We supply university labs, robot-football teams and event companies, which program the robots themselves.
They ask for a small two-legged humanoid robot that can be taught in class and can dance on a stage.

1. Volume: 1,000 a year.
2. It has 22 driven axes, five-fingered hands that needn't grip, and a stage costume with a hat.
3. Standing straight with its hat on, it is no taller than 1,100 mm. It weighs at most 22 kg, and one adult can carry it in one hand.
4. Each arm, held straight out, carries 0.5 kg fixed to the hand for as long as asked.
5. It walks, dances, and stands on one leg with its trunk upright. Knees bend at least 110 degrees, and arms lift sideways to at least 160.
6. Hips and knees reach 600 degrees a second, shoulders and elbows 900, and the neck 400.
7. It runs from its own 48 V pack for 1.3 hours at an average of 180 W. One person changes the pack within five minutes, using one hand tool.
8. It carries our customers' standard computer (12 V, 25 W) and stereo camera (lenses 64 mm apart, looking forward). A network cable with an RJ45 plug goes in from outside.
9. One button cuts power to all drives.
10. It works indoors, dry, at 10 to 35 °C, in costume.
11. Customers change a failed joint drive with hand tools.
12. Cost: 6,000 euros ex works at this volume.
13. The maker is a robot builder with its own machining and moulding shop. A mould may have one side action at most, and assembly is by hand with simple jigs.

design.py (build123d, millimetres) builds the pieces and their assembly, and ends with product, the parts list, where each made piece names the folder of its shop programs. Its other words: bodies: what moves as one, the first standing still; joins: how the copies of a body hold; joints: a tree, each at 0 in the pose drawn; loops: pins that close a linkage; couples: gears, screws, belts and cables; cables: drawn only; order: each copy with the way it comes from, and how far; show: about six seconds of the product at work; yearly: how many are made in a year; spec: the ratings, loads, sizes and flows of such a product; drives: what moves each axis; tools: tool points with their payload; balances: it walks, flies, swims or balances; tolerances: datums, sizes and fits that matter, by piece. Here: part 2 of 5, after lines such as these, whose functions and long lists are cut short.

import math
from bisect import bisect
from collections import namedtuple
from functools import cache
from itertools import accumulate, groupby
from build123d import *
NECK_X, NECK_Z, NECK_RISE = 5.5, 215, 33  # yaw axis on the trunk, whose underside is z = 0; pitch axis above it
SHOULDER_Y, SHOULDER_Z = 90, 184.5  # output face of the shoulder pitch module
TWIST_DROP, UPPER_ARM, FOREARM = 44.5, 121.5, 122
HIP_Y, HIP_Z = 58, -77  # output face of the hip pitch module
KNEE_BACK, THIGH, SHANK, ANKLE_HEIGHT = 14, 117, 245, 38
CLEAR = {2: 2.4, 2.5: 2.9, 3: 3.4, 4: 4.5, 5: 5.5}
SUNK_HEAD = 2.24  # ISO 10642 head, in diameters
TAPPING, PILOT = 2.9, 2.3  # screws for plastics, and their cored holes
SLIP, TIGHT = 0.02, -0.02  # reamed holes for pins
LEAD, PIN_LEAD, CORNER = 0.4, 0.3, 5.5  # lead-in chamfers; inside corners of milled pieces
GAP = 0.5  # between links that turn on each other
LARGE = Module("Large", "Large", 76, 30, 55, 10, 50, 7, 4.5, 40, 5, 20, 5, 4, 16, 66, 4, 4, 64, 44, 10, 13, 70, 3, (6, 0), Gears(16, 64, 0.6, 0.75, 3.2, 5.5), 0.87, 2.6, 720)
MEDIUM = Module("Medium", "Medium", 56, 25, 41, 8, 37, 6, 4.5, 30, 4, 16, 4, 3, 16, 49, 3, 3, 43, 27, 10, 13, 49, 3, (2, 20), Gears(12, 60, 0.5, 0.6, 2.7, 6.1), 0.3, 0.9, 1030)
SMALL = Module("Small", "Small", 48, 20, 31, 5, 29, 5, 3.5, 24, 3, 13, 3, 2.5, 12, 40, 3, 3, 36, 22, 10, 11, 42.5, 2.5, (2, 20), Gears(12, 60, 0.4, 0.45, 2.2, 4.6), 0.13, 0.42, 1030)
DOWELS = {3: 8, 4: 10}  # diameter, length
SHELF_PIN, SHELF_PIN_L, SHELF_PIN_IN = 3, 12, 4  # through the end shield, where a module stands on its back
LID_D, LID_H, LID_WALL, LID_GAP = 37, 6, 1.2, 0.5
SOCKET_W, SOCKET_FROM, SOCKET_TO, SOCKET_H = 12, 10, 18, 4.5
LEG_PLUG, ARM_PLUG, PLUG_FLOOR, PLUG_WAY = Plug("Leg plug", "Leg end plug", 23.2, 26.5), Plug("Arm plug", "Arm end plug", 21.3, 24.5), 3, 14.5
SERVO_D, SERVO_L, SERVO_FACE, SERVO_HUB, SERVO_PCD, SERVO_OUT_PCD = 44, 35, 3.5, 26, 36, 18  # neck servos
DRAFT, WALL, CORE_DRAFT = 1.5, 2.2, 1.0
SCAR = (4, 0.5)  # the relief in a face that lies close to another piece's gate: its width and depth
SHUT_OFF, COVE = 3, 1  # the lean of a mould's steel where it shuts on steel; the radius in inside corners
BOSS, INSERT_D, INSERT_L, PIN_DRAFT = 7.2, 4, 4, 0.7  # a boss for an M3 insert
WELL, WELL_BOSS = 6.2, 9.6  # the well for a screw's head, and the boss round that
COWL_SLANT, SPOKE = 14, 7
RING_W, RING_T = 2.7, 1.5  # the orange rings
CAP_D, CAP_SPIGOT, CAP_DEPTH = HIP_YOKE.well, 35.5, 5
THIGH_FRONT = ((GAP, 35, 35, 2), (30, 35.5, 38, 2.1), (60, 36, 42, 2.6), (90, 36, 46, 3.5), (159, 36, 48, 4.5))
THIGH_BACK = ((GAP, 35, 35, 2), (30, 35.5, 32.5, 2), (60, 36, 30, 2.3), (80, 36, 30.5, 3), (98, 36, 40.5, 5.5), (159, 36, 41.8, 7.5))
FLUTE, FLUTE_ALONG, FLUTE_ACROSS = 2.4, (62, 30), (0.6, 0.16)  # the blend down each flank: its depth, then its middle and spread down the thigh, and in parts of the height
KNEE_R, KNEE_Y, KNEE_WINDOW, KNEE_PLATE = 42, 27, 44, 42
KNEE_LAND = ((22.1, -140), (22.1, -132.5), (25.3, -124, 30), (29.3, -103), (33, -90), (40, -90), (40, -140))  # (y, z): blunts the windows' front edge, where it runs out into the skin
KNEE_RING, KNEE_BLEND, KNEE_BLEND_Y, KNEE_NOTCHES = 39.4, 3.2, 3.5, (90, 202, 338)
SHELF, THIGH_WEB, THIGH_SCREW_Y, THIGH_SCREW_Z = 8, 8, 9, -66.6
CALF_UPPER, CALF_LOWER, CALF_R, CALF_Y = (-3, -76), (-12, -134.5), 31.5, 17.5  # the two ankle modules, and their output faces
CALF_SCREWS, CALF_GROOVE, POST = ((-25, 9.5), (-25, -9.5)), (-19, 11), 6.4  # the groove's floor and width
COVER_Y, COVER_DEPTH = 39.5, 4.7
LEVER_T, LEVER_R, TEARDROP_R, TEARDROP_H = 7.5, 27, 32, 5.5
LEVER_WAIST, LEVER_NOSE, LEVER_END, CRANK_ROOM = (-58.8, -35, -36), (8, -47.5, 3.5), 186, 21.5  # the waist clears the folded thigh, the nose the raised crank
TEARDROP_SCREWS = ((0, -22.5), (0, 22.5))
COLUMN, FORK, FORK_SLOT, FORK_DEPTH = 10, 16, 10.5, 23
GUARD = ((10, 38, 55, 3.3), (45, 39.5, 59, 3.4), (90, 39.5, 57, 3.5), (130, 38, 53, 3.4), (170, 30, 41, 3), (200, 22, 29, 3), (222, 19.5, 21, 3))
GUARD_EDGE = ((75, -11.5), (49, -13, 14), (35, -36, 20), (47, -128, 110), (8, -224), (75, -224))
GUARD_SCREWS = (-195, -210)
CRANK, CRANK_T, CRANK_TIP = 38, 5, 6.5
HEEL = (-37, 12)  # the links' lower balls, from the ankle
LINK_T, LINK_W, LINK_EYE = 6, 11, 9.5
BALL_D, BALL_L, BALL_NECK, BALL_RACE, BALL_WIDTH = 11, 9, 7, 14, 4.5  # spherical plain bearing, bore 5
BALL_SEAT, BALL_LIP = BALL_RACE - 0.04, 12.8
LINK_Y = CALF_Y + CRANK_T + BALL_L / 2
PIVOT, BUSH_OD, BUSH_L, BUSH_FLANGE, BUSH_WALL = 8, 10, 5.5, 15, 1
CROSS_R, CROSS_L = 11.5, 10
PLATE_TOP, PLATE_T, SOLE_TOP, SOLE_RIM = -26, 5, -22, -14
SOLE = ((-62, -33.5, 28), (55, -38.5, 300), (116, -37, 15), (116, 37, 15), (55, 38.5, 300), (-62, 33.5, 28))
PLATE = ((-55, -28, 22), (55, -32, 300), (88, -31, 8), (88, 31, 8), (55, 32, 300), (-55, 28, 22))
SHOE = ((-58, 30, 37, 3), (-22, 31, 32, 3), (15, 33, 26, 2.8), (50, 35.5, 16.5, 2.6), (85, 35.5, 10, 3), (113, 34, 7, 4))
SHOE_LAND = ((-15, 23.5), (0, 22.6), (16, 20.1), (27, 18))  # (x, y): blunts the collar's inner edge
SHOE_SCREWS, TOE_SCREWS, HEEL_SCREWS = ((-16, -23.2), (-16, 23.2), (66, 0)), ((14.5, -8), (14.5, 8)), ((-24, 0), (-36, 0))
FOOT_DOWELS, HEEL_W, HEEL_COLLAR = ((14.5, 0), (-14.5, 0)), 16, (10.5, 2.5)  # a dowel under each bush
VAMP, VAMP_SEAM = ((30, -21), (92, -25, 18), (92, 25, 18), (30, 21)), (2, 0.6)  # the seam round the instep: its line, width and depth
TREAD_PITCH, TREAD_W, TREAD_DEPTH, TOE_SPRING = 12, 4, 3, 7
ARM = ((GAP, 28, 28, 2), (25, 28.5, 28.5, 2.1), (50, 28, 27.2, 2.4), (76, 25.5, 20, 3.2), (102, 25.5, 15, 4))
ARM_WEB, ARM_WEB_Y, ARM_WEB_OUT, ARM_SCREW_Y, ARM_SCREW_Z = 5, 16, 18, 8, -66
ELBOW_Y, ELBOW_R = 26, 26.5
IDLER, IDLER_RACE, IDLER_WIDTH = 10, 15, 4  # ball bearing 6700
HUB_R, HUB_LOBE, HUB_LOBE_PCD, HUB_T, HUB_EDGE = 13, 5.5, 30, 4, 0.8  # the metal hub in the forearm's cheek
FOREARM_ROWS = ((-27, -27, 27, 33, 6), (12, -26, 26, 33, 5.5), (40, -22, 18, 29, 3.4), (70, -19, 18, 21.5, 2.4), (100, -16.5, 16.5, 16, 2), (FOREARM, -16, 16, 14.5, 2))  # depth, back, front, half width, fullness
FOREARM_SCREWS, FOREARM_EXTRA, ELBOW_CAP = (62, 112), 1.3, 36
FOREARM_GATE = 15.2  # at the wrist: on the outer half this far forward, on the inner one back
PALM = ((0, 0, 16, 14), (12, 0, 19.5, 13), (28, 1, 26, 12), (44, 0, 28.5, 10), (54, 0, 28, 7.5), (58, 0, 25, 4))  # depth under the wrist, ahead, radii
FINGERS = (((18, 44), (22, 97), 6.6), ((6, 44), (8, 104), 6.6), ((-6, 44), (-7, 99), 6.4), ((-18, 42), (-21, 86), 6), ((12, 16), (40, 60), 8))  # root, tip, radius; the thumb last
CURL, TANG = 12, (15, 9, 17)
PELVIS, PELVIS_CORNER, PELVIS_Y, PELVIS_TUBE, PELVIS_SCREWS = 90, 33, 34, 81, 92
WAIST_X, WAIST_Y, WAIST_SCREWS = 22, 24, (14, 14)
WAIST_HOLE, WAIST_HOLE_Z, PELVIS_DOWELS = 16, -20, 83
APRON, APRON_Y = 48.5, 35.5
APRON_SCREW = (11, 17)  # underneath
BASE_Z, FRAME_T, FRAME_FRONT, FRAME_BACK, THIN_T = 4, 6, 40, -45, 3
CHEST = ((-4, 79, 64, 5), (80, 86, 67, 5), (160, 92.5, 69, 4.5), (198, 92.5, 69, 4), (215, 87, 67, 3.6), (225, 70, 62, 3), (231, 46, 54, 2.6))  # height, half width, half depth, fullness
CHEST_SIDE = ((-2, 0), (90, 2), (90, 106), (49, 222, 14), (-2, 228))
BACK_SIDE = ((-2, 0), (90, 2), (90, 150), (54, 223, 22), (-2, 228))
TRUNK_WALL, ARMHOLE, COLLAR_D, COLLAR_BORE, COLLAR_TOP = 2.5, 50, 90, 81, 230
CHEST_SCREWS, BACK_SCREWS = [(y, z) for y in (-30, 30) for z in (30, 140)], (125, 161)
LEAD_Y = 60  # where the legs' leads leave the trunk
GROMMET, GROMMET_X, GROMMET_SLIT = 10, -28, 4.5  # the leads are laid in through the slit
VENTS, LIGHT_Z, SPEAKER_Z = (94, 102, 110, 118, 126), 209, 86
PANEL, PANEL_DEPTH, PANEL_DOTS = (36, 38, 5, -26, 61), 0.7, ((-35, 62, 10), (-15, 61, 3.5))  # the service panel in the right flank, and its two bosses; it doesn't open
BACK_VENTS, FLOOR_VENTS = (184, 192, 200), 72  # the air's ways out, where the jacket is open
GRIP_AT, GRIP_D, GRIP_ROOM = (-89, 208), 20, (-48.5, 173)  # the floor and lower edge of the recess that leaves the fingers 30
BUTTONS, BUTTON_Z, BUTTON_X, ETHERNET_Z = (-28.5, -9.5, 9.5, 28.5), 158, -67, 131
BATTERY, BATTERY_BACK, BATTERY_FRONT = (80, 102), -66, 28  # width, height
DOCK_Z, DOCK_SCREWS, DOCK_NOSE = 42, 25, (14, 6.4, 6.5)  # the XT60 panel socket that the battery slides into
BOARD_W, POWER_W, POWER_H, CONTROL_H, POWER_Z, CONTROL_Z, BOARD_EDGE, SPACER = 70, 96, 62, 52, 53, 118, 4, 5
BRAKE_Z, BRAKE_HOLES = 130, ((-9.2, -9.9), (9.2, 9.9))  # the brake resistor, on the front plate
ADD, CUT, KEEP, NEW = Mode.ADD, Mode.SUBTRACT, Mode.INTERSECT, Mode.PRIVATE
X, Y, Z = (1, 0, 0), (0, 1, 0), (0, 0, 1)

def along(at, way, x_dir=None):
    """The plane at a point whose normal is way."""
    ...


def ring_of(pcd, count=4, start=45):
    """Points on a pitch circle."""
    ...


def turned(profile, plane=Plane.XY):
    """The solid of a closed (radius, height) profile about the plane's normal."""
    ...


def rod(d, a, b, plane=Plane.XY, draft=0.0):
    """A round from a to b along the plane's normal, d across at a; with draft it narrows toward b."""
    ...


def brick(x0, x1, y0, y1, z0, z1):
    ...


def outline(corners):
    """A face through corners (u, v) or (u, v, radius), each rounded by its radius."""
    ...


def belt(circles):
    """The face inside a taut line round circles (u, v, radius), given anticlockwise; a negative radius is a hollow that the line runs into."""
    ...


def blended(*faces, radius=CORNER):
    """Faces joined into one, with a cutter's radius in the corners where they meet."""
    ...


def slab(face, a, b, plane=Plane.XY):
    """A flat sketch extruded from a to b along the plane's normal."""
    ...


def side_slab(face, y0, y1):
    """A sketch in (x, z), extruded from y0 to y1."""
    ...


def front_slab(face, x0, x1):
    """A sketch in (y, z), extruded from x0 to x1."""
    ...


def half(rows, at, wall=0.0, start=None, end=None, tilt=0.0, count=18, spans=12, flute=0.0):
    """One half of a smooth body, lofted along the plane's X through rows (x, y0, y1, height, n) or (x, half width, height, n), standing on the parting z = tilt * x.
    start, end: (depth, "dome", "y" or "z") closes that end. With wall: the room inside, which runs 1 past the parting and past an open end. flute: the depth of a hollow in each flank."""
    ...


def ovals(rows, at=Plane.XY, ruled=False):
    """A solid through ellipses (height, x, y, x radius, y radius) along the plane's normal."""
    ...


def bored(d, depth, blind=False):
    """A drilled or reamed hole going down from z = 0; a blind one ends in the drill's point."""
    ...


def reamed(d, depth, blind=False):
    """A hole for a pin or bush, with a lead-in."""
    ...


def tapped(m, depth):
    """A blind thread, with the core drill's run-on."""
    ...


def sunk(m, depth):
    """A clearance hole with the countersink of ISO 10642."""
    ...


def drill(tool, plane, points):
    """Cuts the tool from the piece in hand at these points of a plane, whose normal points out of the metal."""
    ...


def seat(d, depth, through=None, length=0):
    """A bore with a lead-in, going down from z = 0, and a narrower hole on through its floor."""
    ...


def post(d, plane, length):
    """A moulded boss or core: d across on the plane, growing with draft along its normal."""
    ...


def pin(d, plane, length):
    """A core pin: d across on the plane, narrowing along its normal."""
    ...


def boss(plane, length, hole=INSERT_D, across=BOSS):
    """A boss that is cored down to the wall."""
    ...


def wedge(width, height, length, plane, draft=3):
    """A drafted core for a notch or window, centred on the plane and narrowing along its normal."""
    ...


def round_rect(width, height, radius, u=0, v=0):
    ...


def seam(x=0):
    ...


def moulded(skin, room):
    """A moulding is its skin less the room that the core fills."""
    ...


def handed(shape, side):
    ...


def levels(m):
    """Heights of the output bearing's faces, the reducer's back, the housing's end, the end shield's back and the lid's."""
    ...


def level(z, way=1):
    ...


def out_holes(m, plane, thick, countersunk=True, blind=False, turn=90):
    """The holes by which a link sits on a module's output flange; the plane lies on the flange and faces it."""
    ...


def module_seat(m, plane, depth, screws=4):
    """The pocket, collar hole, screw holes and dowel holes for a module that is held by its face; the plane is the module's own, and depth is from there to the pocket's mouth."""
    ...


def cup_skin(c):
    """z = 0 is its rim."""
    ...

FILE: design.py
@cache
def cup_room(c):
    with BuildPart() as room:
        add(rod(c.od - 2 * WALL, -1, c.length - WALL, draft=0.7))
        fillet(room.edges().sort_by(Axis.Z)[-1], c.edge - WALL)
        add([rod(c.m + 2.3, 0, c.stand, along((*p, c.length - c.stand), Z), -PIN_DRAFT) for p in ring_of(c.pcd, *c.screws)], mode=CUT)
        add([pin(CLEAR[c.m] + 0.2, along((*p, c.length - c.stand - 1), Z), c.stand + 2) for p in ring_of(c.pcd, *c.screws)])
        if not c.window:  # the lead comes in from the thigh, and leaves for the calf at the back, whichever side that is
            add([wedge(12, 10, 9, along((x, y, -1), Z, (y, -x, 0))) for turn in KNEE_NOTCHES for x, y in ring_of(c.od - 2, 1, turn)])
    return room.part


def make_cup(c):
    return moulded(cup_skin(c), cup_room(c))


def ring_profile(bore):
    return [(bore / 2, 0), (bore / 2 + RING_W, 0), (bore / 2 + RING_W - 0.1, RING_T - 0.5), (bore / 2 + RING_W - 0.6, RING_T), (bore / 2 + 0.1, RING_T)]


def make_trim_ring(bore):
    with BuildPart() as ring:
        add(turned(ring_profile(bore)))
    return ring.part


def cap_profile():
    """z = 0 is the underside of its flange."""
    r, spigot = CAP_D / 2, CAP_SPIGOT / 2
    return [(0, 3), (r - 2, 3), (r - 0.15, 2.2), (r - 0.05, 1), (r + RING_W, 1), (r + RING_W, 0), (spigot, 0), (spigot - 0.05, -CAP_DEPTH), (spigot - 1.3, -CAP_DEPTH), (spigot - 1.5, 1.2), (0, 1.2)]


def make_round_cap():
    with BuildPart() as cap:
        add(turned(cap_profile()))
        fillet([e for e in cap.edges().filter_by(GeomType.CIRCLE) if abs(e.radius - cap_profile()[-2][0]) < 0.01], COVE)
    return cap.part


def elbow_cap_profile():
    r = ELBOW_CAP / 2
    return [(0, 0), (r, 0), (r - 0.05, 2.2), (r - 1, 3), (10.5, 3), (10, 2.5), (0, 2.5)]


def make_elbow_cap():
    with BuildPart() as cap:
        add(turned(elbow_cap_profile()))
    return cap.part


# ---------------------------------------------------------------- hip and shoulder blocks, yokes and cowls


@cache
def left_block(b):
    """A disc on the pitch module's flange, and a ring that holds the roll module."""
    face = along((-b.back, -b.reach, b.drop), (0, -1, 0))
    r, root = b.disc_d / 2, b.disc_t - b.reach
    with BuildPart() as block:
        add(rod(b.disc_d, -b.disc_t, 0, face))
        add(front_slab(belt([(0, 0, b.ring_d / 2), *b.hollows, (root, b.drop + r - 0.3, 0), (root, min(b.drop - r + 0.3, -6), 0)]), b.x0, b.x1))
        module_seat(b.roll, along((b.x1 + GAP, 0, 0), X, Z), b.x1 + GAP - b.x0)
        out_holes(b.pitch, face, b.disc_t, blind=True)
    return block.part


def make_block(b, side):
    return handed(left_block(b), side)


def make_yoke(y):
    """A cheek on the roll module's flange, and a base that takes the flange of the module below."""
    m, top, r = y.module, y.base - y.drop, y.base_d / 2
    with BuildPart() as yoke:
        with BuildSketch(Plane.XY.offset(-y.drop)):
            with Locations((y.ahead, 0)):
                Circle(r)
            with Locations((y.x + r, 0)):
                Rectangle(2 * r, 2 * r, mode=CUT)
            with Locations((y.ahead, 0)):
                Circle(r - 5.5)
        extrude(amount=y.base)
        add(front_slab(blended(belt([(0, 0, y.hub), (13.5 - r, top - 2, 1), (r - 13.5, top - 2, 1)]), round_rect(2 * r - 12.2, 4, 0, 0, top - 2)), y.x, y.x + y.cheek))
        out_holes(m, along((y.x, 0, 0), (-1, 0, 0)), y.cheek, countersunk=False)
        drill(bored(3, y.cheek), along((y.x + y.cheek, 0, 0), X), [(0, 0)])
        out_holes(m, along((y.ahead, 0, -y.drop), (0, 0, -1)), y.base, blind=True)
    return yoke.part


def downward(x, way):
    """The frame of a half shell that hangs down a limb and is drawn along x."""
    return Plane((x, 0, 0), x_dir=(0, 0, -1), z_dir=(way, 0, 0))


def cowl_face(y, inset=0.0):
    slant = math.radians(COWL_SLANT)
    return along((y.face, 0, 0), (math.cos(slant), 0, math.sin(slant))).offset(-inset)


@cache
def cowl_skin(y):
    with BuildPart() as skin:
        add(half(y.rows, downward(y.x + GAP, 1), start=(y.rows[0][1], "z")))
        add(rod(120, 0, 30, cowl_face(y)), mode=CUT)
        add(rod(y.well - 0.4, y.x + y.cheek + WALL, 60, Plane.YZ, -PIN_DRAFT), mode=CUT)  # the well round the flange screws
    return skin.part


@cache
def cowl_room(y):
    floor = y.x + y.cheek
    with BuildPart() as room:
        add(half(y.rows, downward(y.x + GAP, 1), WALL, start=(y.rows[0][1], "z")))
        add([rod(120, 0, 30, cowl_face(y, WALL)), rod(y.well + 2.6, floor, 60, Plane.YZ, -PIN_DRAFT)], mode=CUT)
        add(rod(y.well - 0.6, floor - 1, floor + WALL + 0.3, Plane.YZ, 1) - [brick(0, 60, -30, 30, -SPOKE / 2, SPOKE / 2), brick(0, 60, -SPOKE / 2, SPOKE / 2, -30, 30)])  # open between four spokes, for the screws' heads
        add(rod(CLEAR[3], floor - 1, floor + WALL + 1, Plane.YZ))
    return room.part


def make_cowl(y):
    return moulded(cowl_skin(y), cowl_room(y))


def web(thick, shelf, bottom):
    """The section of a limb's web, from under its shelf."""
    wide = thick + CORNER + 0.2
    return outline([(-wide, shelf + 1), (-wide, shelf), (-thick, shelf, CORNER), (-thick, bottom), (thick, bottom), (thick, shelf, CORNER), (wide, shelf), (wide, shelf + 1)])


def shelf_holes(m, z):
    """The shelf on which a module stands by its back: a pocket for its lid, a way for its plug, and holes for its four tie screws and two dowels."""
    drill(seat(LID_D + 0.4, LID_H + 0.5), level(z), [(0, 0)])
    add(brick(-m.od, m.od, -7, 7, z - LID_H - 0.5, z), mode=CUT)
    add([slab(round_rect(20, 14, 3.5, k * (LID_D / 2 + 10.7)), z - SHELF, z) for k in (-1, 1)], mode=CUT)
    drill(bored(m.tie_m, SHELF), level(z), ring_of(m.tie_pcd))
    drill(reamed(SHELF_PIN + SLIP, SHELF - 2.5, True), level(z), ring_of(m.tie_pcd, 2, 90))


# ---------------------------------------------------------------- thigh
KNEE = (-KNEE_BACK, 0, -THIGH)


@cache
def left_thigh_frame():
    """A shelf for the yaw module, a web, and a bored ring that takes the knee's side loads from the module's housing."""
    top, wall = levels(MEDIUM).back, KNEE_Y - LARGE.face
    ring, plate = (belt([(-KNEE_BACK, -THIGH, r), (14, 36.5 - THIGH, 5), (-KNEE_BACK - 1.5, 22.5 - THIGH, 19.8)]) for r in (KNEE_RING, KNEE_PLATE - 0.1))
    root = round_rect(2 * THIGH_WEB, 20, 0, 0, 42 - THIGH)
    with BuildPart() as frame:
        add(side_slab(web(THIGH_WEB, top - SHELF, -THIGH), -20, KNEE_Y - GAP) & rod(MEDIUM.od - 0.2, -THIGH, 0))
        add([rod(LARGE.od + 7.5, -30, 0, along(KNEE, Y)), brick(-20, 20, -30, 0, -THIGH - 1, 38 - THIGH)], mode=CUT)
        add([rod(MEDIUM.od, top - SHELF, top), side_slab(blended(ring, root), 0, KNEE_BLEND_Y)])
        add([side_slab(blended(face, root, radius=KNEE_BLEND), *span) for face, span in ((ring, (KNEE_BLEND_Y, wall)), (plate, (wall, KNEE_Y - GAP)))])  # tighter where a shell's boss lies
        module_seat(LARGE, along((-KNEE_BACK, KNEE_Y, -THIGH), Y), KNEE_Y)
        shelf_holes(MEDIUM, top)
        drill(bored(CLEAR[3], 2 * THIGH_WEB), along((THIGH_WEB, 0, THIGH_SCREW_Z), X), [(-THIGH_SCREW_Y, 0), (THIGH_SCREW_Y, 0)])
    return frame.part


def make_thigh_frame(side):
    return handed(left_thigh_frame(), side)


def thigh_half(way, wall=0.0):
    return half(THIGH_FRONT if way > 0 else THIGH_BACK, downward(0, way), wall, end=(KNEE_R, "y"), tilt=-way * KNEE_BACK / THIGH, count=20, **(dict(spans=24, flute=FLUTE) if way > 0 else {}))


def shell_screws(way, web, y, z):
    """Planes on the frame's web where a limb's two shell screws lie, facing this shell."""
    return [along((way * web, k * y, z), (way, 0, 0)) for k in (-1, 1)]


def screw_well(plane, length=40):
    """The recess in which a screw's head sinks to a floor of one wall on the plane."""
    return rod(WELL, WALL, length, plane, -PIN_DRAFT)


def limb_bosses(way, planes):
    """In the room in hand: bosses for inserts in the front shell, wells with clearance holes in the back one."""
    add([boss(p, 45) if way > 0 else post(WELL_BOSS, p, 45) for p in planes], mode=CUT)
    if way < 0:
        add([rod(CLEAR[3], -1, WALL + 1, p) for p in planes])


@cache
def thigh_skin(way):
    with BuildPart() as skin:
        add(thigh_half(way))
        if way < 0:
            add([screw_well(p) for p in shell_screws(way, THIGH_WEB, THIGH_SCREW_Y, THIGH_SCREW_Z)], mode=CUT)
    return skin.part


@cache
def thigh_room(way):
    with BuildPart() as room:
        add(thigh_half(way, WALL))
        add(rod(2 * KNEE_RING + 0.7, -KNEE_Y + 4, KNEE_Y - 4, along(KNEE, Y)))  # the frame's ring lies close behind the wall
        limb_bosses(way, shell_screws(way, THIGH_WEB, THIGH_SCREW_Y, THIGH_SCREW_Z))
        add([rod(2 * KNEE_WINDOW, KNEE_Y - LARGE.face - 1.2, 45, along(KNEE, (-way * 0.014, k, 0))) for k in (-1, 1)])  # windows for the knee's lever and cap
        if way > 0:
            add([handed(Solid.extrude(outline(KNEE_LAND).moved(Plane.YZ.offset(18).location), (22, 0.3, 0)), k) for k in (-1, 1)])
        else:
            add([side_slab(outline([(-70, -THIGH - 50), (-KNEE_BACK, -THIGH - 50), (-KNEE_BACK, KNEE_WINDOW - THIGH - 0.1), (-70, KNEE_WINDOW - THIGH - 1.5)]), k * (KNEE_Y - 1), k * 45) for k in (-1, 1)])  # room for the folded lever
            add([rod(2 * KNEE_WINDOW + 8, KNEE_Y - LARGE.face - 1.2, 45, along(KNEE, (0.014, k, 0))) & brick(-80, 0, -50, 50, -THIGH, -2 * THIGH) for k in (-1, 1)])
            add(rod(PLUG_WAY, 20, 45, along((0, 0, levels(MEDIUM).back - 3), (-1, 0, 0)), 1))  # the lead from the hip
    return room.part


def make_thigh_shell(way):
    return moulded(thigh_skin(way), thigh_room(way))


# ---------------------------------------------------------------- shank
CALF_SPAN = math.dist(CALF_UPPER, CALF_LOWER)
WALL_SCREW = ring_of(MEDIUM.mount_pcd, 1, 225)[0]
CALF = Pos((CALF_UPPER[0] + CALF_LOWER[0]) / 2, 0, (CALF_UPPER[1] + CALF_LOWER[1]) / 2) * Rot(0, math.degrees(math.asin((CALF_UPPER[0] - CALF_LOWER[0]) / CALF_SPAN)), 0)


def calf_plane(y, way):
    """A side face of the calf, with x forward, square to the line of its two modules."""
    return Plane(CALF * along((0, y, 0), (0, way, 0)).location)


def knee_lever():
    """From the knee's flange it runs down and round the back of the upper crank's hub, where a curved wall joins it to the calf."""
    (x, z), wall = CALF_UPPER, (CALF_R - CRANK_ROOM) / 2
    (u, v), = ring_of(CALF_R + CRANK_ROOM, 1, LEVER_END)
    return belt([(0, 0, LEVER_R), LEVER_WAIST, (x, z, CALF_R), (x + u, z + v, wall), (x, z, -CRANK_ROOM), LEVER_NOSE])


@cache
def left_shank_frame():
    y, calf, lever = CALF_Y - GAP, belt([(*CALF_UPPER, CALF_R), (*CALF_LOWER, CALF_R)]), knee_lever()
    column = outline([(-20, -134), (-28, -161), (-COLUMN, -182, 25), (-COLUMN, -SHANK - COLUMN, COLUMN), (COLUMN, -SHANK - COLUMN, COLUMN), (COLUMN, -134)])
    with BuildPart() as frame:
        add([side_slab(calf, -y, y), side_slab(blended(calf, column), -FORK, FORK), side_slab(lever, KNEE_Y, KNEE_Y + LEVER_T)])
        add(side_slab(calf, y, KNEE_Y) & side_slab(lever, y, KNEE_Y))
        add(brick(-20, 20, -FORK_SLOT, FORK_SLOT, -SHANK - 20, FORK_DEPTH - SHANK - 5), mode=CUT)
        add(front_slab(round_rect(2 * FORK_SLOT, 20, 5.5, 0, FORK_DEPTH - SHANK - 10), -20, 20), mode=CUT)
        for (x, z), way in ((CALF_UPPER, 1), (CALF_LOWER, -1)):
            module_seat(MEDIUM, along((x, way * CALF_Y, z), (0, way, 0), Z), 2 * CALF_Y - GAP, 4 - (way > 0))
        wall = along((CALF_UPPER[0], KNEE_Y + LEVER_T, CALF_UPPER[1]), Y)
        drill(bored(CLEAR[3], KNEE_Y + LEVER_T), wall, [WALL_SCREW])  # one of the upper module's screws goes through the wall, and one dowel hole
        drill(bored(MEDIUM.dowel + SLIP, KNEE_Y + LEVER_T), wall, [(-MEDIUM.mount_pcd / 2, 0)])
        out_holes(LARGE, along((0, KNEE_Y, 0), (0, -1, 0)), LEVER_T, turn=0)
        drill(bored(3, LEVER_T), along((0, KNEE_Y + LEVER_T, 0), Y), TEARDROP_SCREWS)
        for way in (1, -1):
            drill(tapped(3, 9), calf_plane(way * y, way), CALF_SCREWS)
        add(slab(round_rect(40, CALF_GROOVE[1], CORNER - 0.1, CALF_GROOVE[0] - 20), -2 * y, 0, calf_plane(y, 1)), mode=CUT)  # the lead to the lower module is laid in it
        drill(reamed(PIVOT + TIGHT, 2 * FORK), along((0, FORK, -SHANK), Y), [(0, 0)])
        drill(bored(CLEAR[3], 40), along((COLUMN, 0, 0), X), [(0, z) for z in GUARD_SCREWS])
    return frame.part


def make_shank_frame(side):
    return handed(left_shank_frame(), side)


def dish(circles, inset, z0, z1):
    """A flat cover's body over a line round circles: a drafted skirt, and a bevel on the edge."""
    steps = ((z0, 0), (z1 - 1.6, 0.15), (z1 - 0.5, 0.8), (z1, 2.2)) if not inset else ((z0, inset), (z1, inset + 0.5))
    return Solid.make_loft([belt([(u, v, r - less) for u, v, r in circles]).outer_wire().moved(Pos(0, 0, z)) for z, less in steps], True)


CALF_OVAL = [(0, CALF_SPAN / 2, CALF_R - 0.5), (0, -CALF_SPAN / 2, CALF_R - 0.5)]
TEARDROP = [(0, 0, TEARDROP_R), (0, 27, 16.5)]


def sinks(plane, points):
    """In the skin in hand: moulded countersinks for M3."""
    drill(sunk(3, 0.5 * (SUNK_HEAD * 3 - CLEAR[3]) + 0.01), plane, points)


def cover_room(circles, height, points):
    """The room in a flat cover, and the screws' holes through its top."""
    return dish(circles, WALL, -1, height - WALL) + [rod(CLEAR[3], height - WALL - 0.5, height, along((*p, 0), Z)) for p in points]


def screw_posts(points, foot, top):
    """Tubes from a cover's inside down to the frame, so that its screws clamp through solid."""
    slope = math.tan(math.radians(0.55)) * (top - foot)
    return [turned([(CLEAR[3] / 2 + slope, foot), (POST / 2, foot), (POST / 2 + slope, top), (CLEAR[3] / 2, top)], along((*p, 0), Z)) for p in points]


@cache
def calf_cover_skin():
    """z = 0 is its rim."""
    with BuildPart() as skin:
        add(dish(CALF_OVAL, 0, 0, COVER_DEPTH))
        sinks(level(COVER_DEPTH), CALF_SCREWS)
    return skin.part


def calf_cover_posts(side):
    """A push on the cover is taken by a module's lid at one end, and at the other by a tube that stops just short of the crank's hub."""
    rim, top = COVER_Y - COVER_DEPTH, COVER_DEPTH - WALL
    stop = CALF_Y + CRANK_T + 0.7 - rim
    return [*screw_posts(CALF_SCREWS, CALF_Y - GAP - rim, top), boss(along((0, -side * CALF_SPAN / 2, stop), Z), top - stop, 9, 11.4)]


def make_calf_cover(side):
    with BuildPart() as cover:
        add(calf_cover_skin())
        add(cover_room(CALF_OVAL, COVER_DEPTH, CALF_SCREWS), mode=CUT)
        add(calf_cover_posts(side))
    return cover.part


@cache
def teardrop_skin():
    with BuildPart() as skin:
        add(dish(TEARDROP, 0, 0, TEARDROP_H))
        add(turned([(14, TEARDROP_H + 0.1), (15.2, TEARDROP_H + 0.1), (14.6, TEARDROP_H - 0.5)]), mode=CUT)
        sinks(level(TEARDROP_H), TEARDROP_SCREWS)
    return skin.part


def make_teardrop():
    with BuildPart() as cap:
        add(teardrop_skin())
        add(cover_room(TEARDROP, TEARDROP_H, TEARDROP_SCREWS), mode=CUT)
        add(screw_posts(TEARDROP_SCREWS, 0, TEARDROP_H - WALL))
    return cap.part


@cache
def guard_skin():
    return half(GUARD, downward(0, 1))


@cache
def guard_room():
    screws = [along((COLUMN, 0, z), X) for z in GUARD_SCREWS]
    prop = along((CALF_UPPER[0] + CALF_R, 0, CALF_UPPER[1]), X)
    with BuildPart() as room:
        add(half(GUARD, downward(0, 1), WALL))
        add(brick(-5, 70, -50, 50, 0, -230) - side_slab(outline(GUARD_EDGE), -60, 60))
        add([boss(p, 40) for p in (*screws, prop)], mode=CUT)
    return room.part


def make_shin_guard():
    return moulded(guard_skin(), guard_room())


def make_crank():
    """z = 0 lies on the flange; the arm points along x."""
    with BuildPart() as crank:
        add(slab(belt([(0, 0, MEDIUM.collar / 2 + 2), (CRANK, 0, CRANK_TIP)]), 0, CRANK_T))
        out_holes(MEDIUM, level(0, -1), CRANK_T)
        drill(bored(5, CRANK_T), level(CRANK_T), [(CRANK, 0)])
    return crank.part


def make_link(length, bow):
    """From the crank's ball at the origin to the heel's on x, bowed toward +y."""
    with BuildPart() as link:
        with BuildSketch(Plane.XY.offset(-LINK_T / 2)) as shape:
            SlotArc(Edge.make_three_point_arc((0, 0), (length / 2, bow), (length, 0)), LINK_W)
            with Locations((0, 0), (length, 0)):
                Circle(LINK_EYE)
            fillet([v for v in shape.vertices() if 3 < v.X < length - 3 or abs(v.Y) > 1], 8)
        extrude(amount=LINK_T)
        chamfer(link.edges().filter_by(lambda e: abs(abs(e.center().Z) - LINK_T / 2) < 1e-3), 1)
        drill(seat(BALL_SEAT, (LINK_T + BALL_WIDTH) / 2, BALL_LIP, LINK_T), level(LINK_T / 2), [(0, 0), (length, 0)])
    return link.part


# ---------------------------------------------------------------- ankle and foot


def cross_profile(stock=0.0):
    """About its roll axis."""
    r, end = PIVOT / 2 - 0.005 + stock, CROSS_L + BUSH_L + 0.5
    side = [(r - LEAD, end), (r, end - LEAD), (r, CROSS_L - 0.03), (CROSS_R - 1.5, CROSS_L - 0.03), (CROSS_R, CROSS_L - 1.53)]
    return [(0, end), *side, *((a, -b) for a, b in side[::-1]), (0, -end)]


def make_ankle_cross():
    flat = FORK_SLOT - BUSH_WALL - 0.03
    with BuildPart() as cross:
        add(turned(cross_profile(), Plane.YZ))
        Box(60, 2 * flat, 60, mode=KEEP)
        for k in (-1, 1):
            drill(reamed(BUSH_OD + 0.01, flat), along((0, k * flat, 0), (0, k, 0)), [(0, 0)])
    return cross.part


def make_toe_block():
    x = CROSS_L + BUSH_WALL
    with BuildPart() as block:
        add(front_slab(outline([(-13, PLATE_TOP), (13, PLATE_TOP), (13, -18, 4), (8.3, -9, 8), (8.3, 8.3, 8.3), (-8.3, 8.3, 8.3), (-8.3, -9, 8), (-13, -18, 4)]), x, x + 7))
        drill(reamed(BUSH_OD + 0.01, 7), along((x, 0, 0), (-1, 0, 0)), [(0, 0)])
        drill(reamed(3 + TIGHT, 5, True), level(PLATE_TOP, -1), FOOT_DOWELS[:1])
        drill(tapped(4, 8), level(PLATE_TOP, -1), TOE_SCREWS)
    return block.part


def make_heel_block():
    x, (hx, hz) = -CROSS_L - BUSH_WALL, HEEL
    with BuildPart() as block:
        add(side_slab(outline([(x, PLATE_TOP), (x, 7.5, 2), (hx + 14, 7.5, 6), (hx + 4, hz + 7.5, 7), (hx - 7.5, hz + 7.5, 7), (hx - 7.5, PLATE_TOP)]), -HEEL_W / 2, HEEL_W / 2))
        drill(reamed(BUSH_OD + 0.01, 8, True), along((x, 0, 0), X), [(0, 0)])
        drill(reamed(PIVOT + TIGHT, HEEL_W), along((hx, HEEL_W / 2, hz), Y), [(0, 0)])
        drill(reamed(3 + TIGHT, 5, True), level(PLATE_TOP, -1), FOOT_DOWELS[1:])
        drill(tapped(4, 8), level(PLATE_TOP, -1), HEEL_SCREWS)
    return block.part


def heel_shaft_profile(stock=0.0):
    r, end = PIVOT / 2 + 0.005 + stock, LINK_Y - BALL_L / 2
    collar, stop, over = HEEL_COLLAR[0] / 2, HEEL_W / 2, HEEL_W / 2 + HEEL_COLLAR[1]  # it is pressed in up to its collar
    return [(0, end), (r - LEAD, end), (r, end - LEAD), (r, over), (collar, over), (collar, stop), (r, stop), (r, LEAD - end), (r - LEAD, -end), (0, -end)]


def make_heel_shaft():
    with BuildPart() as shaft:
        add(turned(heel_shaft_profile()))
        for way in (1, -1):
            drill(tapped(5, 7), level(way * (LINK_Y - BALL_L / 2), way), [(0, 0)])
    return shaft.part


def make_foot_plate():
    with BuildPart() as plate:
        add(slab(outline(PLATE), PLATE_TOP - PLATE_T, PLATE_TOP))
        drill(sunk(4, PLATE_T), level(PLATE_TOP - PLATE_T, -1), TOE_SCREWS + HEEL_SCREWS)
        drill(bored(CLEAR[3], PLATE_T), level(PLATE_TOP), SHOE_SCREWS)
        drill(reamed(3 + SLIP, PLATE_T), level(PLATE_TOP), FOOT_DOWELS)
    return plate.part


SHOE_ENDS = dict(start=(28, "z"), end=(15, "z"), count=22)

def vamp_seam():
    wide, deep = VAMP_SEAM
    inner = [(x - wide, y - math.copysign(wide, y), *(r - wide for r in rest)) for x, y, *rest in VAMP]
    return slab(outline(VAMP), SOLE_TOP, 20) - [slab(outline(inner), SOLE_TOP, 20), half(SHOE, Plane.XY.offset(SOLE_TOP), deep, **SHOE_ENDS)]


@cache
def shoe_skin():
    with BuildPart() as skin:
        add(half(SHOE, Plane.XY.offset(SOLE_TOP), **SHOE_ENDS))
        add(side_slab(outline([(HEEL[0] - 14, 30), (HEEL[0] - 11.5, HEEL[1] - LINK_EYE - 1.2, 7), (30, -1.5), (30, 30)]), -50, 50), mode=CUT)  # the links pass over its sides
        add(vamp_seam(), mode=CUT)
    return skin.part


@cache
def shoe_room():
    bosses = [along((*p, PLATE_TOP), Z) for p in SHOE_SCREWS]
    with BuildPart() as room:
        add(half(SHOE, Plane.XY.offset(SOLE_TOP), WALL, **SHOE_ENDS))
        add(Solid.make_loft([round_rect(94 - less, 38 - less, 6, -3).outer_wire().moved(Pos(0, 0, z)) for z, less in ((-15, 0), (25, 1.4))], True))
        add(Solid.make_loft([Wire.make_polygon([(x, k * (y - less), z) for k in (-1, 1) for x, y in SHOE_LAND[::-k]]) for z, less in ((-10, 0), (10, 0.35))], True))
        add([boss(p, 40) for p in bosses], mode=CUT)
    return room.part


def shoe_feet():
    """The bosses go on below the rim, to the plate."""
    return [boss(along((*p, PLATE_TOP), Z), SOLE_TOP - PLATE_TOP) for p in SHOE_SCREWS]


def make_shoe():
    with BuildPart() as shoe:
        add(moulded(shoe_skin(), shoe_room()))
        add(shoe_feet())
    return shoe.part


@cache
def sole_skin():
    toe = SOLE[2][0]
    with BuildPart() as skin:
        add(slab(outline(SOLE), -ANKLE_HEIGHT, SOLE_RIM))
        add(side_slab(outline([(-70, -ANKLE_HEIGHT), (toe - 28, -ANKLE_HEIGHT, 40), (toe + 4, TOE_SPRING + 1 - ANKLE_HEIGHT), (toe + 4, 0), (-70, 0)]), -50, 50), mode=KEEP)
        with Locations(*[(-44 + k * TREAD_PITCH, 0, -ANKLE_HEIGHT) for k in range(11)]):
            Box(TREAD_W, 90, 2 * TREAD_DEPTH, mode=CUT)
        add([slab(round_rect(16, 17, 3, toe - 12, y), -ANKLE_HEIGHT, SOLE_TOP - 5.5) for y in (-20, 0, 20)], mode=CUT)
    return skin.part


@cache
def sole_room():
    under = PLATE_TOP - PLATE_T
    with BuildPart() as room:
        add(slab(Face(outline(PLATE).outer_wire().offset_2d(0.3)), under, 0))
        add(slab(Face(outline(SOLE).outer_wire().offset_2d(-2.8)), SOLE_TOP, 0))
        add(side_slab(outline([(-14, SOLE_RIM), (16, SOLE_TOP, 30), (150, SOLE_TOP), (150, 0), (-14, 0)]), -70, 70))  # the rim stands round the heel only
        add([rod(d, under + 1, -ANKLE_HEIGHT - 1, along((*p, 0), Z), 1) for d, points in ((7, SHOE_SCREWS), (9.6, TOE_SCREWS + HEEL_SCREWS)) for p in points])  # wells, so that the plate comes off with its sole
    return room.part


def make_sole():
    return moulded(sole_skin(), sole_room())


# ---------------------------------------------------------------- arm
ELBOW = (0, 0, -UPPER_ARM)
ELBOW_BACK = ELBOW_Y + levels(SMALL).back


def make_arm_frame():
    """The left one; turned about z it is the right one. The elbow module sits in its bored drum."""
    top = levels(SMALL).back
    drum = Face(Wire.make_circle(ELBOW_R, Plane((0, -UPPER_ARM, 0))))
    with BuildPart() as frame:
        add([rod(SMALL.od, top - SHELF, top), rod(2 * ELBOW_R, ARM_WEB_OUT, ELBOW_Y - GAP, along(ELBOW, Y))])
        add([side_slab(face, -ARM_WEB_Y, ARM_WEB_OUT) for face in (web(ARM_WEB, top - SHELF, -UPPER_ARM), blended(drum, round_rect(2 * ARM_WEB, 50, 0, 0, 25 - UPPER_ARM)))])
        module_seat(SMALL, along((0, ELBOW_Y, -UPPER_ARM), Y), ELBOW_Y + ARM_WEB_Y)
        shelf_holes(SMALL, top)
        drill(bored(CLEAR[3], 2 * ARM_WEB), along((ARM_WEB, 0, ARM_SCREW_Z), X), [(-ARM_SCREW_Y, 0), (ARM_SCREW_Y, 0)])
    return frame.part


def idler_profile():
    """z = 0 lies on the elbow module's back."""
    back, r = ELBOW_Y + ELBOW_BACK - GAP, IDLER / 2 + 0.005
    return [(LID_D / 2 + 0.6, 0), (ELBOW_R, 0), (ELBOW_R, back - LEAD), (ELBOW_R - LEAD, back), (r + 1, back), (r + 1, back + GAP), (r, back + GAP), (r, back + GAP + IDLER_WIDTH - LEAD), (r - LEAD, back + GAP + IDLER_WIDTH),
            (0, back + GAP + IDLER_WIDTH), (0, LID_H + 0.5), (LID_D / 2 + 0.6, LID_H + 0.5)]


def make_elbow_idler():
    back = ELBOW_Y + ELBOW_BACK - GAP
    with BuildPart() as idler:
        add(turned(idler_profile()))
        drill(sunk(SMALL.tie_m, back), level(back), ring_of(SMALL.tie_pcd))
        add(brick(-SOCKET_W / 2 - 1, SOCKET_W / 2 + 1, 0, ELBOW_R, 0, LID_H + 0.5), mode=CUT)  # for the plug
    return idler.part


@cache
def arm_skin(way):
    with BuildPart() as skin:
        add(half(ARM, downward(0, way), count=14))
        add(seam(), mode=CUT)
        if way < 0:
            add([screw_well(p) for p in shell_screws(way, ARM_WEB, ARM_SCREW_Y, ARM_SCREW_Z)], mode=CUT)
    return skin.part


@cache
def arm_room(way):
    with BuildPart() as room:
        add(half(ARM, downward(0, way), WALL, count=14))
        limb_bosses(way, shell_screws(way, ARM_WEB, ARM_SCREW_Y, ARM_SCREW_Z))
        add(rod(2 * ELBOW_R + 2, -40, 40, along(ELBOW, Y)))
        if way < 0:
            add(rod(PLUG_WAY, 18, 40, along((0, 0, levels(SMALL).back - 3), (-1, 0, 0)), 1))  # the lead from the shoulder
    return room.part


def make_arm_shell(way):
    return moulded(arm_skin(way), arm_room(way))


def forearm_half(wall=0.0):
    """The half on +y. Its wall is thicker from the elbow down, where the bending is greatest."""
    more = lambda s: FOREARM_EXTRA * (wall > 0 and s < 100)
    rows = [(s, more(s) - front, -back - more(s), y - more(s), n) for s, back, front, y, n in FOREARM_ROWS]
    return half(rows, Plane((0, 0, 0), x_dir=(0, 0, -1), z_dir=Y), wall, start=(-FOREARM_ROWS[0][0], "z"), count=22)


def forearm_screws():
    """The faces of the two bosses; the lower ones clamp the hand's tang."""
    return [along((0, y, -s), Y) for s, y in zip(FOREARM_SCREWS, (0, TANG[1] / 2))]


@cache
def forearm_skin(outer):
    with BuildPart() as skin:
        add(forearm_half())
        if outer:
            add([rod(ELBOW_CAP + 0.3, ELBOW_Y + HUB_T, 40, along((0, 0, 0), Y), -1), rod(SCAR[0], ELBOW_Y + HUB_T, 40, along((ELBOW_CAP / 2 + 0.15 + SCAR[1] - SCAR[0] / 2, 0, 0), Y), -1)], mode=CUT)  # the cap's seat
        else:
            add([screw_well(p) for p in forearm_screws()], mode=CUT)
    return skin.part


@cache
def forearm_room(outer):
    axis = along((0, 0, 0), Y)
    with BuildPart() as room:
        add(forearm_half(WALL))
        fork = [outline([(-40, 40), (-40, -6 - more), (-22, -19 - more), (2, -29 - more, 12), (22, -54 - more), (40, -54 - more), (40, 40)]).outer_wire().moved(Plane.XZ.offset(-y).location) for y, more in ((-1, 0.7), (ELBOW_Y, 0))]
        add(Solid.make_loft(fork, True))  # the upper arm swings in it
        add([rod(2 * ELBOW_R + 2, -1, ELBOW_Y, axis), wedge(SCAR[0], SCAR[0], 1 + SCAR[1], along((-FOREARM_GATE if outer else FOREARM_GATE, -1, -FOREARM), Y))])
        add(rod(HUB_LOBE_PCD + 2 * HUB_LOBE + 4 if outer else IDLER_RACE + 4, ELBOW_Y, 40, axis, -1), mode=CUT)
        add([boss(p, 30, PILOT + 0.1, 6) if outer else post(WELL_BOSS, p, 30) for p in forearm_screws()], mode=CUT)
        if not outer:
            add([rod(CLEAR[3], -1, WALL + 1, p) for p in forearm_screws()] + [rod(IDLER_RACE + 0.25, 20, ELBOW_Y + IDLER_WIDTH, axis), rod(IDLER_RACE - 2, 20, ELBOW_Y + IDLER_WIDTH + 0.6, axis)])
    return room.part


@cache
def hub_blank():
    """Four lobes take the torque into the plastic, which grips their bevelled edges."""
    lobes, hollows = ring_of(HUB_LOBE_PCD), ring_of(2 * (HUB_R + CORNER), 4, 90)
    with BuildPart() as hub:
        add(side_slab(belt([c for p, q in zip(lobes, hollows) for c in ((*p, HUB_LOBE), (*q, -CORNER))]), ELBOW_Y, ELBOW_Y + HUB_T))
        chamfer([*hub.faces().sort_by(Axis.Y)[0].edges(), *hub.faces().sort_by(Axis.Y)[-1].edges()], HUB_EDGE)
    return hub.part


def make_elbow_hub():
    with BuildPart() as hub:
        add(hub_blank())
        out_holes(SMALL, along((0, ELBOW_Y, 0), (0, -1, 0)), HUB_T)
    return hub.part


def make_forearm(outer, side):
    """The outer half is moulded round the hub that lies on the elbow's flange; the inner one lies on the idler."""
    with BuildPart() as forearm:
        add(moulded(forearm_skin(outer), forearm_room(outer)))
        if outer:
            add(hub_blank(), mode=CUT)
    return handed(forearm.part, side if outer else -side)


def curl(depth):
    """How far the left hand bends toward its palm at this depth under the wrist."""
    return -CURL * (max(depth - 25, 0) / 75) ** 2


@cache
def left_hand():
    with BuildPart() as hand:
        add(ovals([(-FOREARM - s, x, curl(s), a, b) for s, x, a, b in PALM]))
        for (x0, s0), (x1, s1), r in FINGERS:
            wide = math.hypot(1, (x1 - x0) / (s1 - s0))
            steps = ((0, 0.9), (0.25, 1), (0.5, 0.95), (0.72, 0.87), (0.88, 0.79), (0.96, 0.6), (1, 0.22))
            add(ovals([(-FOREARM - s0 - t * (s1 - s0), x0 + t * (x1 - x0), curl(s0 + t * (s1 - s0)), f * r * wide, f * r) for t, f in steps]))
        add(side_slab(round_rect(TANG[0], TANG[2] + 5, 3, 0, (TANG[2] - 5) / 2 - FOREARM), -TANG[1] / 2, TANG[1] / 2))
        drill(bored(CLEAR[3], TANG[1]), along((0, TANG[1] / 2, -FOREARM_SCREWS[1]), Y), [(0, 0)])
    return hand.part


def make_hand(side):
    return handed(left_hand(), side)


# ---------------------------------------------------------------- pelvis and trunk
HIP = (0, 0, HIP_Z)
PLATE_Y = SHOULDER_Y + levels(SMALL).back  # the side plates' outer faces
PLATE_MID, FRAME_FOOT, FRAME_TOP = PLATE_Y - FRAME_T / 2, BASE_Z + FRAME_T, NECK_Z - SERVO_FACE
FOOT_SCREWS, PLATE_DOWELS, TOP_SCREWS, FRONT_SCREWS, BATTERY_SCREW = (-34, -3, 28), (-24, 18), (-28, 30), (45, 125), 60
POWER_HOLES, CONTROL_HOLES = ([(a * (BOARD_W / 2 - BOARD_EDGE), z + b * (h / 2 - BOARD_EDGE)) for a in (-1, 1) for b in (-1, 1)] for z, h in ((POWER_Z, POWER_H), (CONTROL_Z, CONTROL_H)))
COMPUTER_HOLES = [p for p in POWER_HOLES if p[1] > POWER_Z] + [p for p in CONTROL_HOLES if p[1] > CONTROL_Z]
DOCK_HOLES = [(k * DOCK_SCREWS / 2, DOCK_Z) for k in (-1, 1)]
COMPUTER_Z = (COMPUTER_HOLES[0][1] + COMPUTER_HOLES[-1][1]) / 2


def make_pelvis_half():
    """The left half; turned about z it is the right one."""
    with BuildPart() as pelvis:
        add(side_slab(round_rect(PELVIS, PELVIS, PELVIS_CORNER, 0, HIP_Z), 0, PELVIS_Y))
        add(side_slab(blended(round_rect(PELVIS, PELVIS, PELVIS_CORNER, 0, HIP_Z), outline([(-WAIST_X, BASE_Z), (-WAIST_X, HIP_Z), (WAIST_X, HIP_Z), (WAIST_X, BASE_Z)])), 0, WAIST_Y))
        add(rod(PELVIS_TUBE, PELVIS_Y, HIP_Y - GAP, along(HIP, Y)))
        module_seat(LARGE, along((0, HIP_Y, HIP_Z), Y), HIP_Y)
        add(side_slab(round_rect(14, 60, CORNER, 0, -42), 0, 7), mode=CUT)  # the leads come down the waist
        drill(bored(WAIST_HOLE, WAIST_Y), along((0, WAIST_Y, WAIST_HOLE_Z), Y), [(0, 0)])
        for k, fit in ((1, TIGHT), (-1, SLIP)):
            drill(reamed(4 + fit, DOWELS[4] / 2 + 1, True), along(HIP, (0, -1, 0)), [(k * PELVIS_DOWELS / 2, 0)])
        ties = ring_of(PELVIS_SCREWS)
        drill(bored(CLEAR[4], PELVIS_Y), along((0, PELVIS_Y, HIP_Z), Y), [p for p in ties if p[0] > 0])
        drill(tapped(4, 8), along(HIP, (0, -1, 0)), [p for p in ties if p[0] < 0])
        drill(tapped(5, 11), level(BASE_Z), [(k * WAIST_SCREWS[0], WAIST_SCREWS[1]) for k in (-1, 1)])
        drill(tapped(3, 5.3), level(HIP_Z - PELVIS / 2, -1), [(k * APRON_SCREW[0], -APRON_SCREW[1]) for k in (-1, 1)])
    return pelvis.part


def apron_body(inset, flare):
    """The front half of the band round the pelvis, narrowing toward the front."""
    r = APRON - inset
    with BuildPart() as body:
        add(side_slab(outline([(-flare, HIP_Z - r - 0.6), (r, HIP_Z - r + 0.6, PELVIS_CORNER + 2.5 - inset), (r, HIP_Z + r, 14 - inset), (-flare, HIP_Z + r + 1.2)]), -50, 50))
        if not inset:
            add(slab(outline([(0, -APRON_Y), (60, 1.5 - APRON_Y), (60, APRON_Y - 1.5), (0, APRON_Y)]), HIP_Z - 60, HIP_Z + 60), mode=KEEP)
            add(seam(), mode=CUT)
    return body.part


@cache
def apron_room():
    with BuildPart() as room:
        add(apron_body(WALL, 1))
        add(wedge(2 * WAIST_Y + 4, 30, WAIST_X + 2, along((-1, 0, HIP_Z + APRON), X)))
        y, under = APRON_SCREW[1], HIP_Z - PELVIS / 2
        pad = outline([(-2, under - 3), (25, under - 3), (25, under + 0.16), (-2, under - 0.15)])
        add([side_slab(pad, -50, 50) & wedge(8, 20, 27, along((25, k * y, under), (-1, 0, 0)), 1) for k in (-1, 1)], mode=CUT)  # pads under the screws
        add([post(2, along((PELVIS / 2, k * y, HIP_Z + z), X), 3) for k in (-1, 1) for z in (-10, 10)], mode=CUT)  # pips that lie on the pelvis
    return room.part


APRON_HOLES = Plane(Pos(APRON_SCREW[0], 0, HIP_Z - APRON - 0.6 + 1.2 * APRON_SCREW[0] / APRON) * Rot(180, 0, 0))


def make_apron():
    """Its two screw holes are drilled after moulding."""
    head, r = SUNK_HEAD * 3 / 2, CLEAR[3] / 2
    with BuildPart() as apron:
        add(moulded(apron_body(0, 0), apron_room()))
        drill(turned([(0, 1), (head + 1, 1), (r, r - head), (r, -5), (0, -5)]), APRON_HOLES, [(0, k * APRON_SCREW[1]) for k in (-1, 1)])
    return apron.part


def make_base_plate():
    with BuildPart() as plate:
        add(slab(round_rect(FRAME_FRONT - FRAME_BACK, 2 * PLATE_Y + 6, 4, (FRAME_FRONT + FRAME_BACK) / 2), BASE_Z, FRAME_FOOT))
        drill(sunk(5, FRAME_T), level(FRAME_FOOT), [(a * WAIST_SCREWS[0], b * WAIST_SCREWS[1]) for a in (-1, 1) for b in (-1, 1)])
        drill(sunk(3, FRAME_T), level(BASE_Z, -1), [(x, k * PLATE_MID) for x in FOOT_SCREWS for k in (-1, 1)])
        drill(reamed(3 + TIGHT, FRAME_T), level(FRAME_FOOT), [(x, k * PLATE_MID) for x in PLATE_DOWELS for k in (-1, 1)])
    return plate.part


def make_side_plate():
    """Its middle plane is y = 0. The ear at the back carries the handle."""
    (gx, gz), t, r = GRIP_AT, FRAME_T / 2, GRIP_D / 2
    with BuildPart() as plate:
        add(side_slab(outline([(FRAME_BACK, FRAME_FOOT), (FRAME_FRONT, FRAME_FOOT), (FRAME_FRONT, FRAME_TOP, 3), (-38, FRAME_TOP, 5), (gx + 6, gz + r + 4, r), (gx - r - 5, gz + 2, r), (gx + 2, gz - r - 9, 20), (FRAME_BACK, 180, 6)]), -t, t))
        add([side_slab(round_rect(40, h, 8, 0, z), -t, t) for z, h in ((POWER_Z, 40), (CONTROL_Z, 34))], mode=CUT)
        add([rod(LID_D + 0.6, -t, t, along((0, 0, SHOULDER_Z), Y)), side_slab(round_rect(15, 30, 4, 0, SHOULDER_Z - 20), -t, t)], mode=CUT)
        face = along((0, -t, 0), (0, -1, 0))
        drill(bored(SMALL.tie_m, FRAME_T), face, [(u, SHOULDER_Z + v) for u, v in ring_of(SMALL.tie_pcd)])
        drill(bored(SHELF_PIN + SLIP, FRAME_T), face, [(u, SHOULDER_Z + v) for u, v in ring_of(SMALL.tie_pcd, 2, 0)])
        drill(reamed(3 + SLIP, 5, True), level(FRAME_FOOT, -1), [(x, 0) for x in PLATE_DOWELS])
        drill(bored(3, FRAME_T), face, POWER_HOLES + CONTROL_HOLES)
        drill(bored(CLEAR[5], FRAME_T), face, [GRIP_AT])
        drill(tapped(3, 7.5), level(FRAME_FOOT, -1), [(x, 0) for x in FOOT_SCREWS])
        drill(tapped(3, 6), level(FRAME_TOP), [(x, 0) for x in TOP_SCREWS])
        drill(tapped(3, 6), along((FRAME_FRONT, 0, 0), X), [(0, z) for z in FRONT_SCREWS])
        drill(tapped(3, 7), along((FRAME_BACK, 0, 0), (-1, 0, 0)), [(0, -z) for z in (BATTERY_SCREW, *BACK_SCREWS)])
    return plate.part


def make_top_plate():
    with BuildPart() as plate:
        add(slab(round_rect(76, 2 * PLATE_Y + 4, 8, 2), FRAME_TOP, FRAME_TOP + THIN_T))
        top = along((NECK_X, 0, FRAME_TOP + THIN_T), Z)
        drill(bored(SERVO_HUB + 1, THIN_T), top, [(0, 0)])
        drill(bored(GROMMET, THIN_T), level(FRAME_TOP + THIN_T), [(GROMMET_X, 0)])  # the leads to the head
        add(brick(-50, GROMMET_X, -GROMMET_SLIT / 2, GROMMET_SLIT / 2, FRAME_TOP, FRAME_TOP + THIN_T), mode=CUT)
        drill(sunk(3, THIN_T), top, ring_of(SERVO_PCD))
        drill(sunk(3, THIN_T), level(FRAME_TOP + THIN_T), [(x, k * PLATE_MID) for x in TOP_SCREWS for k in (-1, 1)])
    return plate.part


def make_grommet():
    bore, r, lip = GROMMET / 2 - 1.2, GROMMET / 2, GROMMET / 2 + 2
    with BuildPart() as grommet:
        add(turned([(bore, -1.5), (lip - 1, -1.5), (lip, 0), (r, 0), (r, THIN_T), (lip, THIN_T), (lip - 1, THIN_T + 1.5), (bore, THIN_T + 1.5)]))
        add(brick(-lip, 0, -0.2, 0.2, -2, THIN_T + 2), mode=CUT)
    return grommet.part


def make_front_plate():
    face = along((FRAME_FRONT + THIN_T, 0, 0), X)
    with BuildPart() as plate:
        add(front_slab(round_rect(2 * PLATE_Y + 2, 132, 5, 0, SPEAKER_Z), FRAME_FRONT, FRAME_FRONT + THIN_T))
        drill(bored(33, THIN_T), face, [(0, SPEAKER_Z)])  # the speaker
        drill(bored(3, THIN_T), face, [(y, BRAKE_Z + z) for y, z in BRAKE_HOLES])
        add(front_slab(round_rect(16, 9, 2, 0, DOCK_Z), FRAME_FRONT, FRAME_FRONT + THIN_T), mode=CUT)
        drill(bored(CLEAR[3], THIN_T), face, CHEST_SCREWS + DOCK_HOLES + [(k * PLATE_MID, z) for z in FRONT_SCREWS for k in (-1, 1)])
    return plate.part


def grip_profile():
    r, end = GRIP_D / 2, PLATE_Y - FRAME_T
    return [(0, end), (r - 1, end), (r, end - 1), (r, 1 - end), (r - 1, -end), (0, -end)]


def make_grip():
    with BuildPart() as grip:
        add(turned(grip_profile()))
        for way in (1, -1):
            drill(tapped(5, 10), level(way * (PLATE_Y - FRAME_T), way), [(0, 0)])
    return grip.part


def upward(x, way):
    return Plane((x, 0, 0), x_dir=Z, z_dir=(way, 0, 0))


def trunk_side(way, inset=0.0):
    """The trunk's outline from the side, as a slab."""
    face = outline([(way * x, *rest) for x, *rest in (CHEST_SIDE if way > 0 else BACK_SIDE)])
    if inset:
        face = Face(outline([(way * (x if x > 0 else -2 - inset), *rest) for x, *rest in (CHEST_SIDE if way > 0 else BACK_SIDE)]).outer_wire().offset_2d(-inset))
    return side_slab(face, -120, 120)


PANELS = (((76, 19), BUTTON_Z), ((31, 29), ETHERNET_Z))  # flat recesses in the back


def finger_room(grow):
    """The recess behind the handle, between its ears."""
    (x, z), wide = GRIP_ROOM, PLATE_Y - FRAME_T - 1
    with BuildPart() as room:
        add(wedge(2 * (wide + grow), 2 * (240 - z + grow), x + grow + 80, along((-80, 0, 240), X), 1))
        fillet(room.edges().group_by(Axis.X)[-1], TRUNK_WALL / 2 + grow)
    return room.part


def service_panel():
    """Its outline, drawn out sideways with draft."""
    w, h, r, x, z = PANEL
    return Solid.make_loft([round_rect(w + more, h + more, r, x, z).outer_wire().moved(Plane.XZ.offset(y).location) for y, more in ((70, 0), (130, 4))], True)


def trunk_screws(way):
    if way > 0:
        return [along((FRAME_FRONT + THIN_T, y, z), X) for y, z in CHEST_SCREWS]
    return [along((FRAME_BACK, k * PLATE_MID, z), (-1, 0, 0)) for z in BACK_SCREWS for k in (-1, 1)]


@cache
def trunk_skin(way):
    with BuildPart() as skin:
        add(half(CHEST, upward(0, way), spans=16, count=22))
        if way < 0:
            add(service_panel() - [half(CHEST, upward(0, way), PANEL_DEPTH, spans=16, count=22), *(rod(d, 70, 100, along((x, 0, z), (0, -1, 0)), 2) for x, z, d in PANEL_DOTS)], mode=CUT)
        add(trunk_side(way), mode=KEEP)
        add(seam(), mode=CUT)
        if way < 0:
            add([screw_well(p) for p in trunk_screws(way)] + [wedge(*size, 13, along((BUTTON_X - 13, 0, z), X), 8) for size, z in PANELS], mode=CUT)
            add([wedge(FRAME_T + 7.5, 65, 58, along((-80, k * PLATE_MID, 208), X), SHUT_OFF) for k in (-1, 1)], mode=CUT)  # the handle's ears
            add(finger_room(0), mode=CUT)
    return skin.part


@cache
def trunk_room(way):
    out = (way, 0, 0)
    with BuildPart() as room:
        add(half(CHEST, upward(0, way), TRUNK_WALL, spans=16, count=22))
        add(trunk_side(way, TRUNK_WALL), mode=KEEP)
        fillet([e for e in room.edges() if (e @ 0.5).Z < 2 * TRUNK_WALL and way * (e @ 0.5).X > 0], TRUNK_WALL / 2)  # round the floor
        if way < 0:
            add([wedge(w + 2, h + 2, 13, along((BUTTON_X - 11, 0, z), X), 8) for (w, h), z in PANELS] + [finger_room(TRUNK_WALL)], mode=CUT)
        limb_bosses(way, trunk_screws(way))
        add([rod(ARMHOLE + 0.6, -110, 110, along((-0.6 * way, 0, SHOULDER_Z), Y)), wedge(2 * WAIST_Y + 4, 12, WAIST_X + 2, along((-way, 0, 0), out))])
        add([rod(COLLAR_D + 1, FRAME_TOP + 1, 240), *(rod(14, -6, 6, along((0, k * LEAD_Y, 0), Z)) for k in (-1, 1))])
        add([wedge(40, 5.4, 19, along((-way, k * 90, z), out), SHUT_OFF) for z in VENTS for k in (-1, 1)] + [wedge(5.4, 12, 26, along((-way, k * FLOOR_VENTS, 0), out), SHUT_OFF) for k in (-1, 1)])
        if way > 0:
            add(front_slab(round_rect(18, 3, 1.4, 0, LIGHT_Z), 40, 70))
        else:
            add(Solid.make_loft([round_rect(2 * PLATE_Y + 5 - less, BATTERY[1] + 3 - less, 4, 0, FRAME_FOOT + BATTERY[1] / 2).outer_wire().moved(Plane.YZ.offset(x).location) for x, less in ((-50, 0), (-75, 1))], True))
            add([rod(12.2, 55, 75, along((0, y, BUTTON_Z), out)) for y in BUTTONS] + [rod(20.3, 55, 75, along((0, 0, ETHERNET_Z), out))] + [rod(PLUG_WAY, 20, 75, along((0, k * 74, 150), out), 1) for k in (-1, 1)])
            add([wedge(56, 3.5, 12, along((GRIP_ROOM[0] + 6, 0, z), out), 1) for z in BACK_VENTS])
    return room.part


def make_trunk_shell(way):
    return moulded(trunk_skin(way), trunk_room(way))


def collar_profile():
    r, z = COLLAR_D / 2, FRAME_TOP + THIN_T
    return [(r - WALL, z), (r, z), (r - 0.3, COLLAR_TOP - 3), (r - 2, COLLAR_TOP), (COLLAR_BORE / 2, COLLAR_TOP), (COLLAR_BORE / 2, COLLAR_TOP - 2), (r - WALL - 0.3, COLLAR_TOP - 3.9)]


def make_neck_collar():
    with BuildPart() as collar:
        add(turned(collar_profile()))
    return collar.part


def make_status_light():
    with BuildPart() as light:
        add(front_slab(round_rect(17.9, 2.9, 1.35, 0, LIGHT_Z), 46, 53.5))
    return light.part


def dock_pins(x0, x1):
    """Plus and minus."""
    return [rod(3.5, x0, x1, along((0, k * 3.6, DOCK_Z), X)) for k in (-1, 1)]
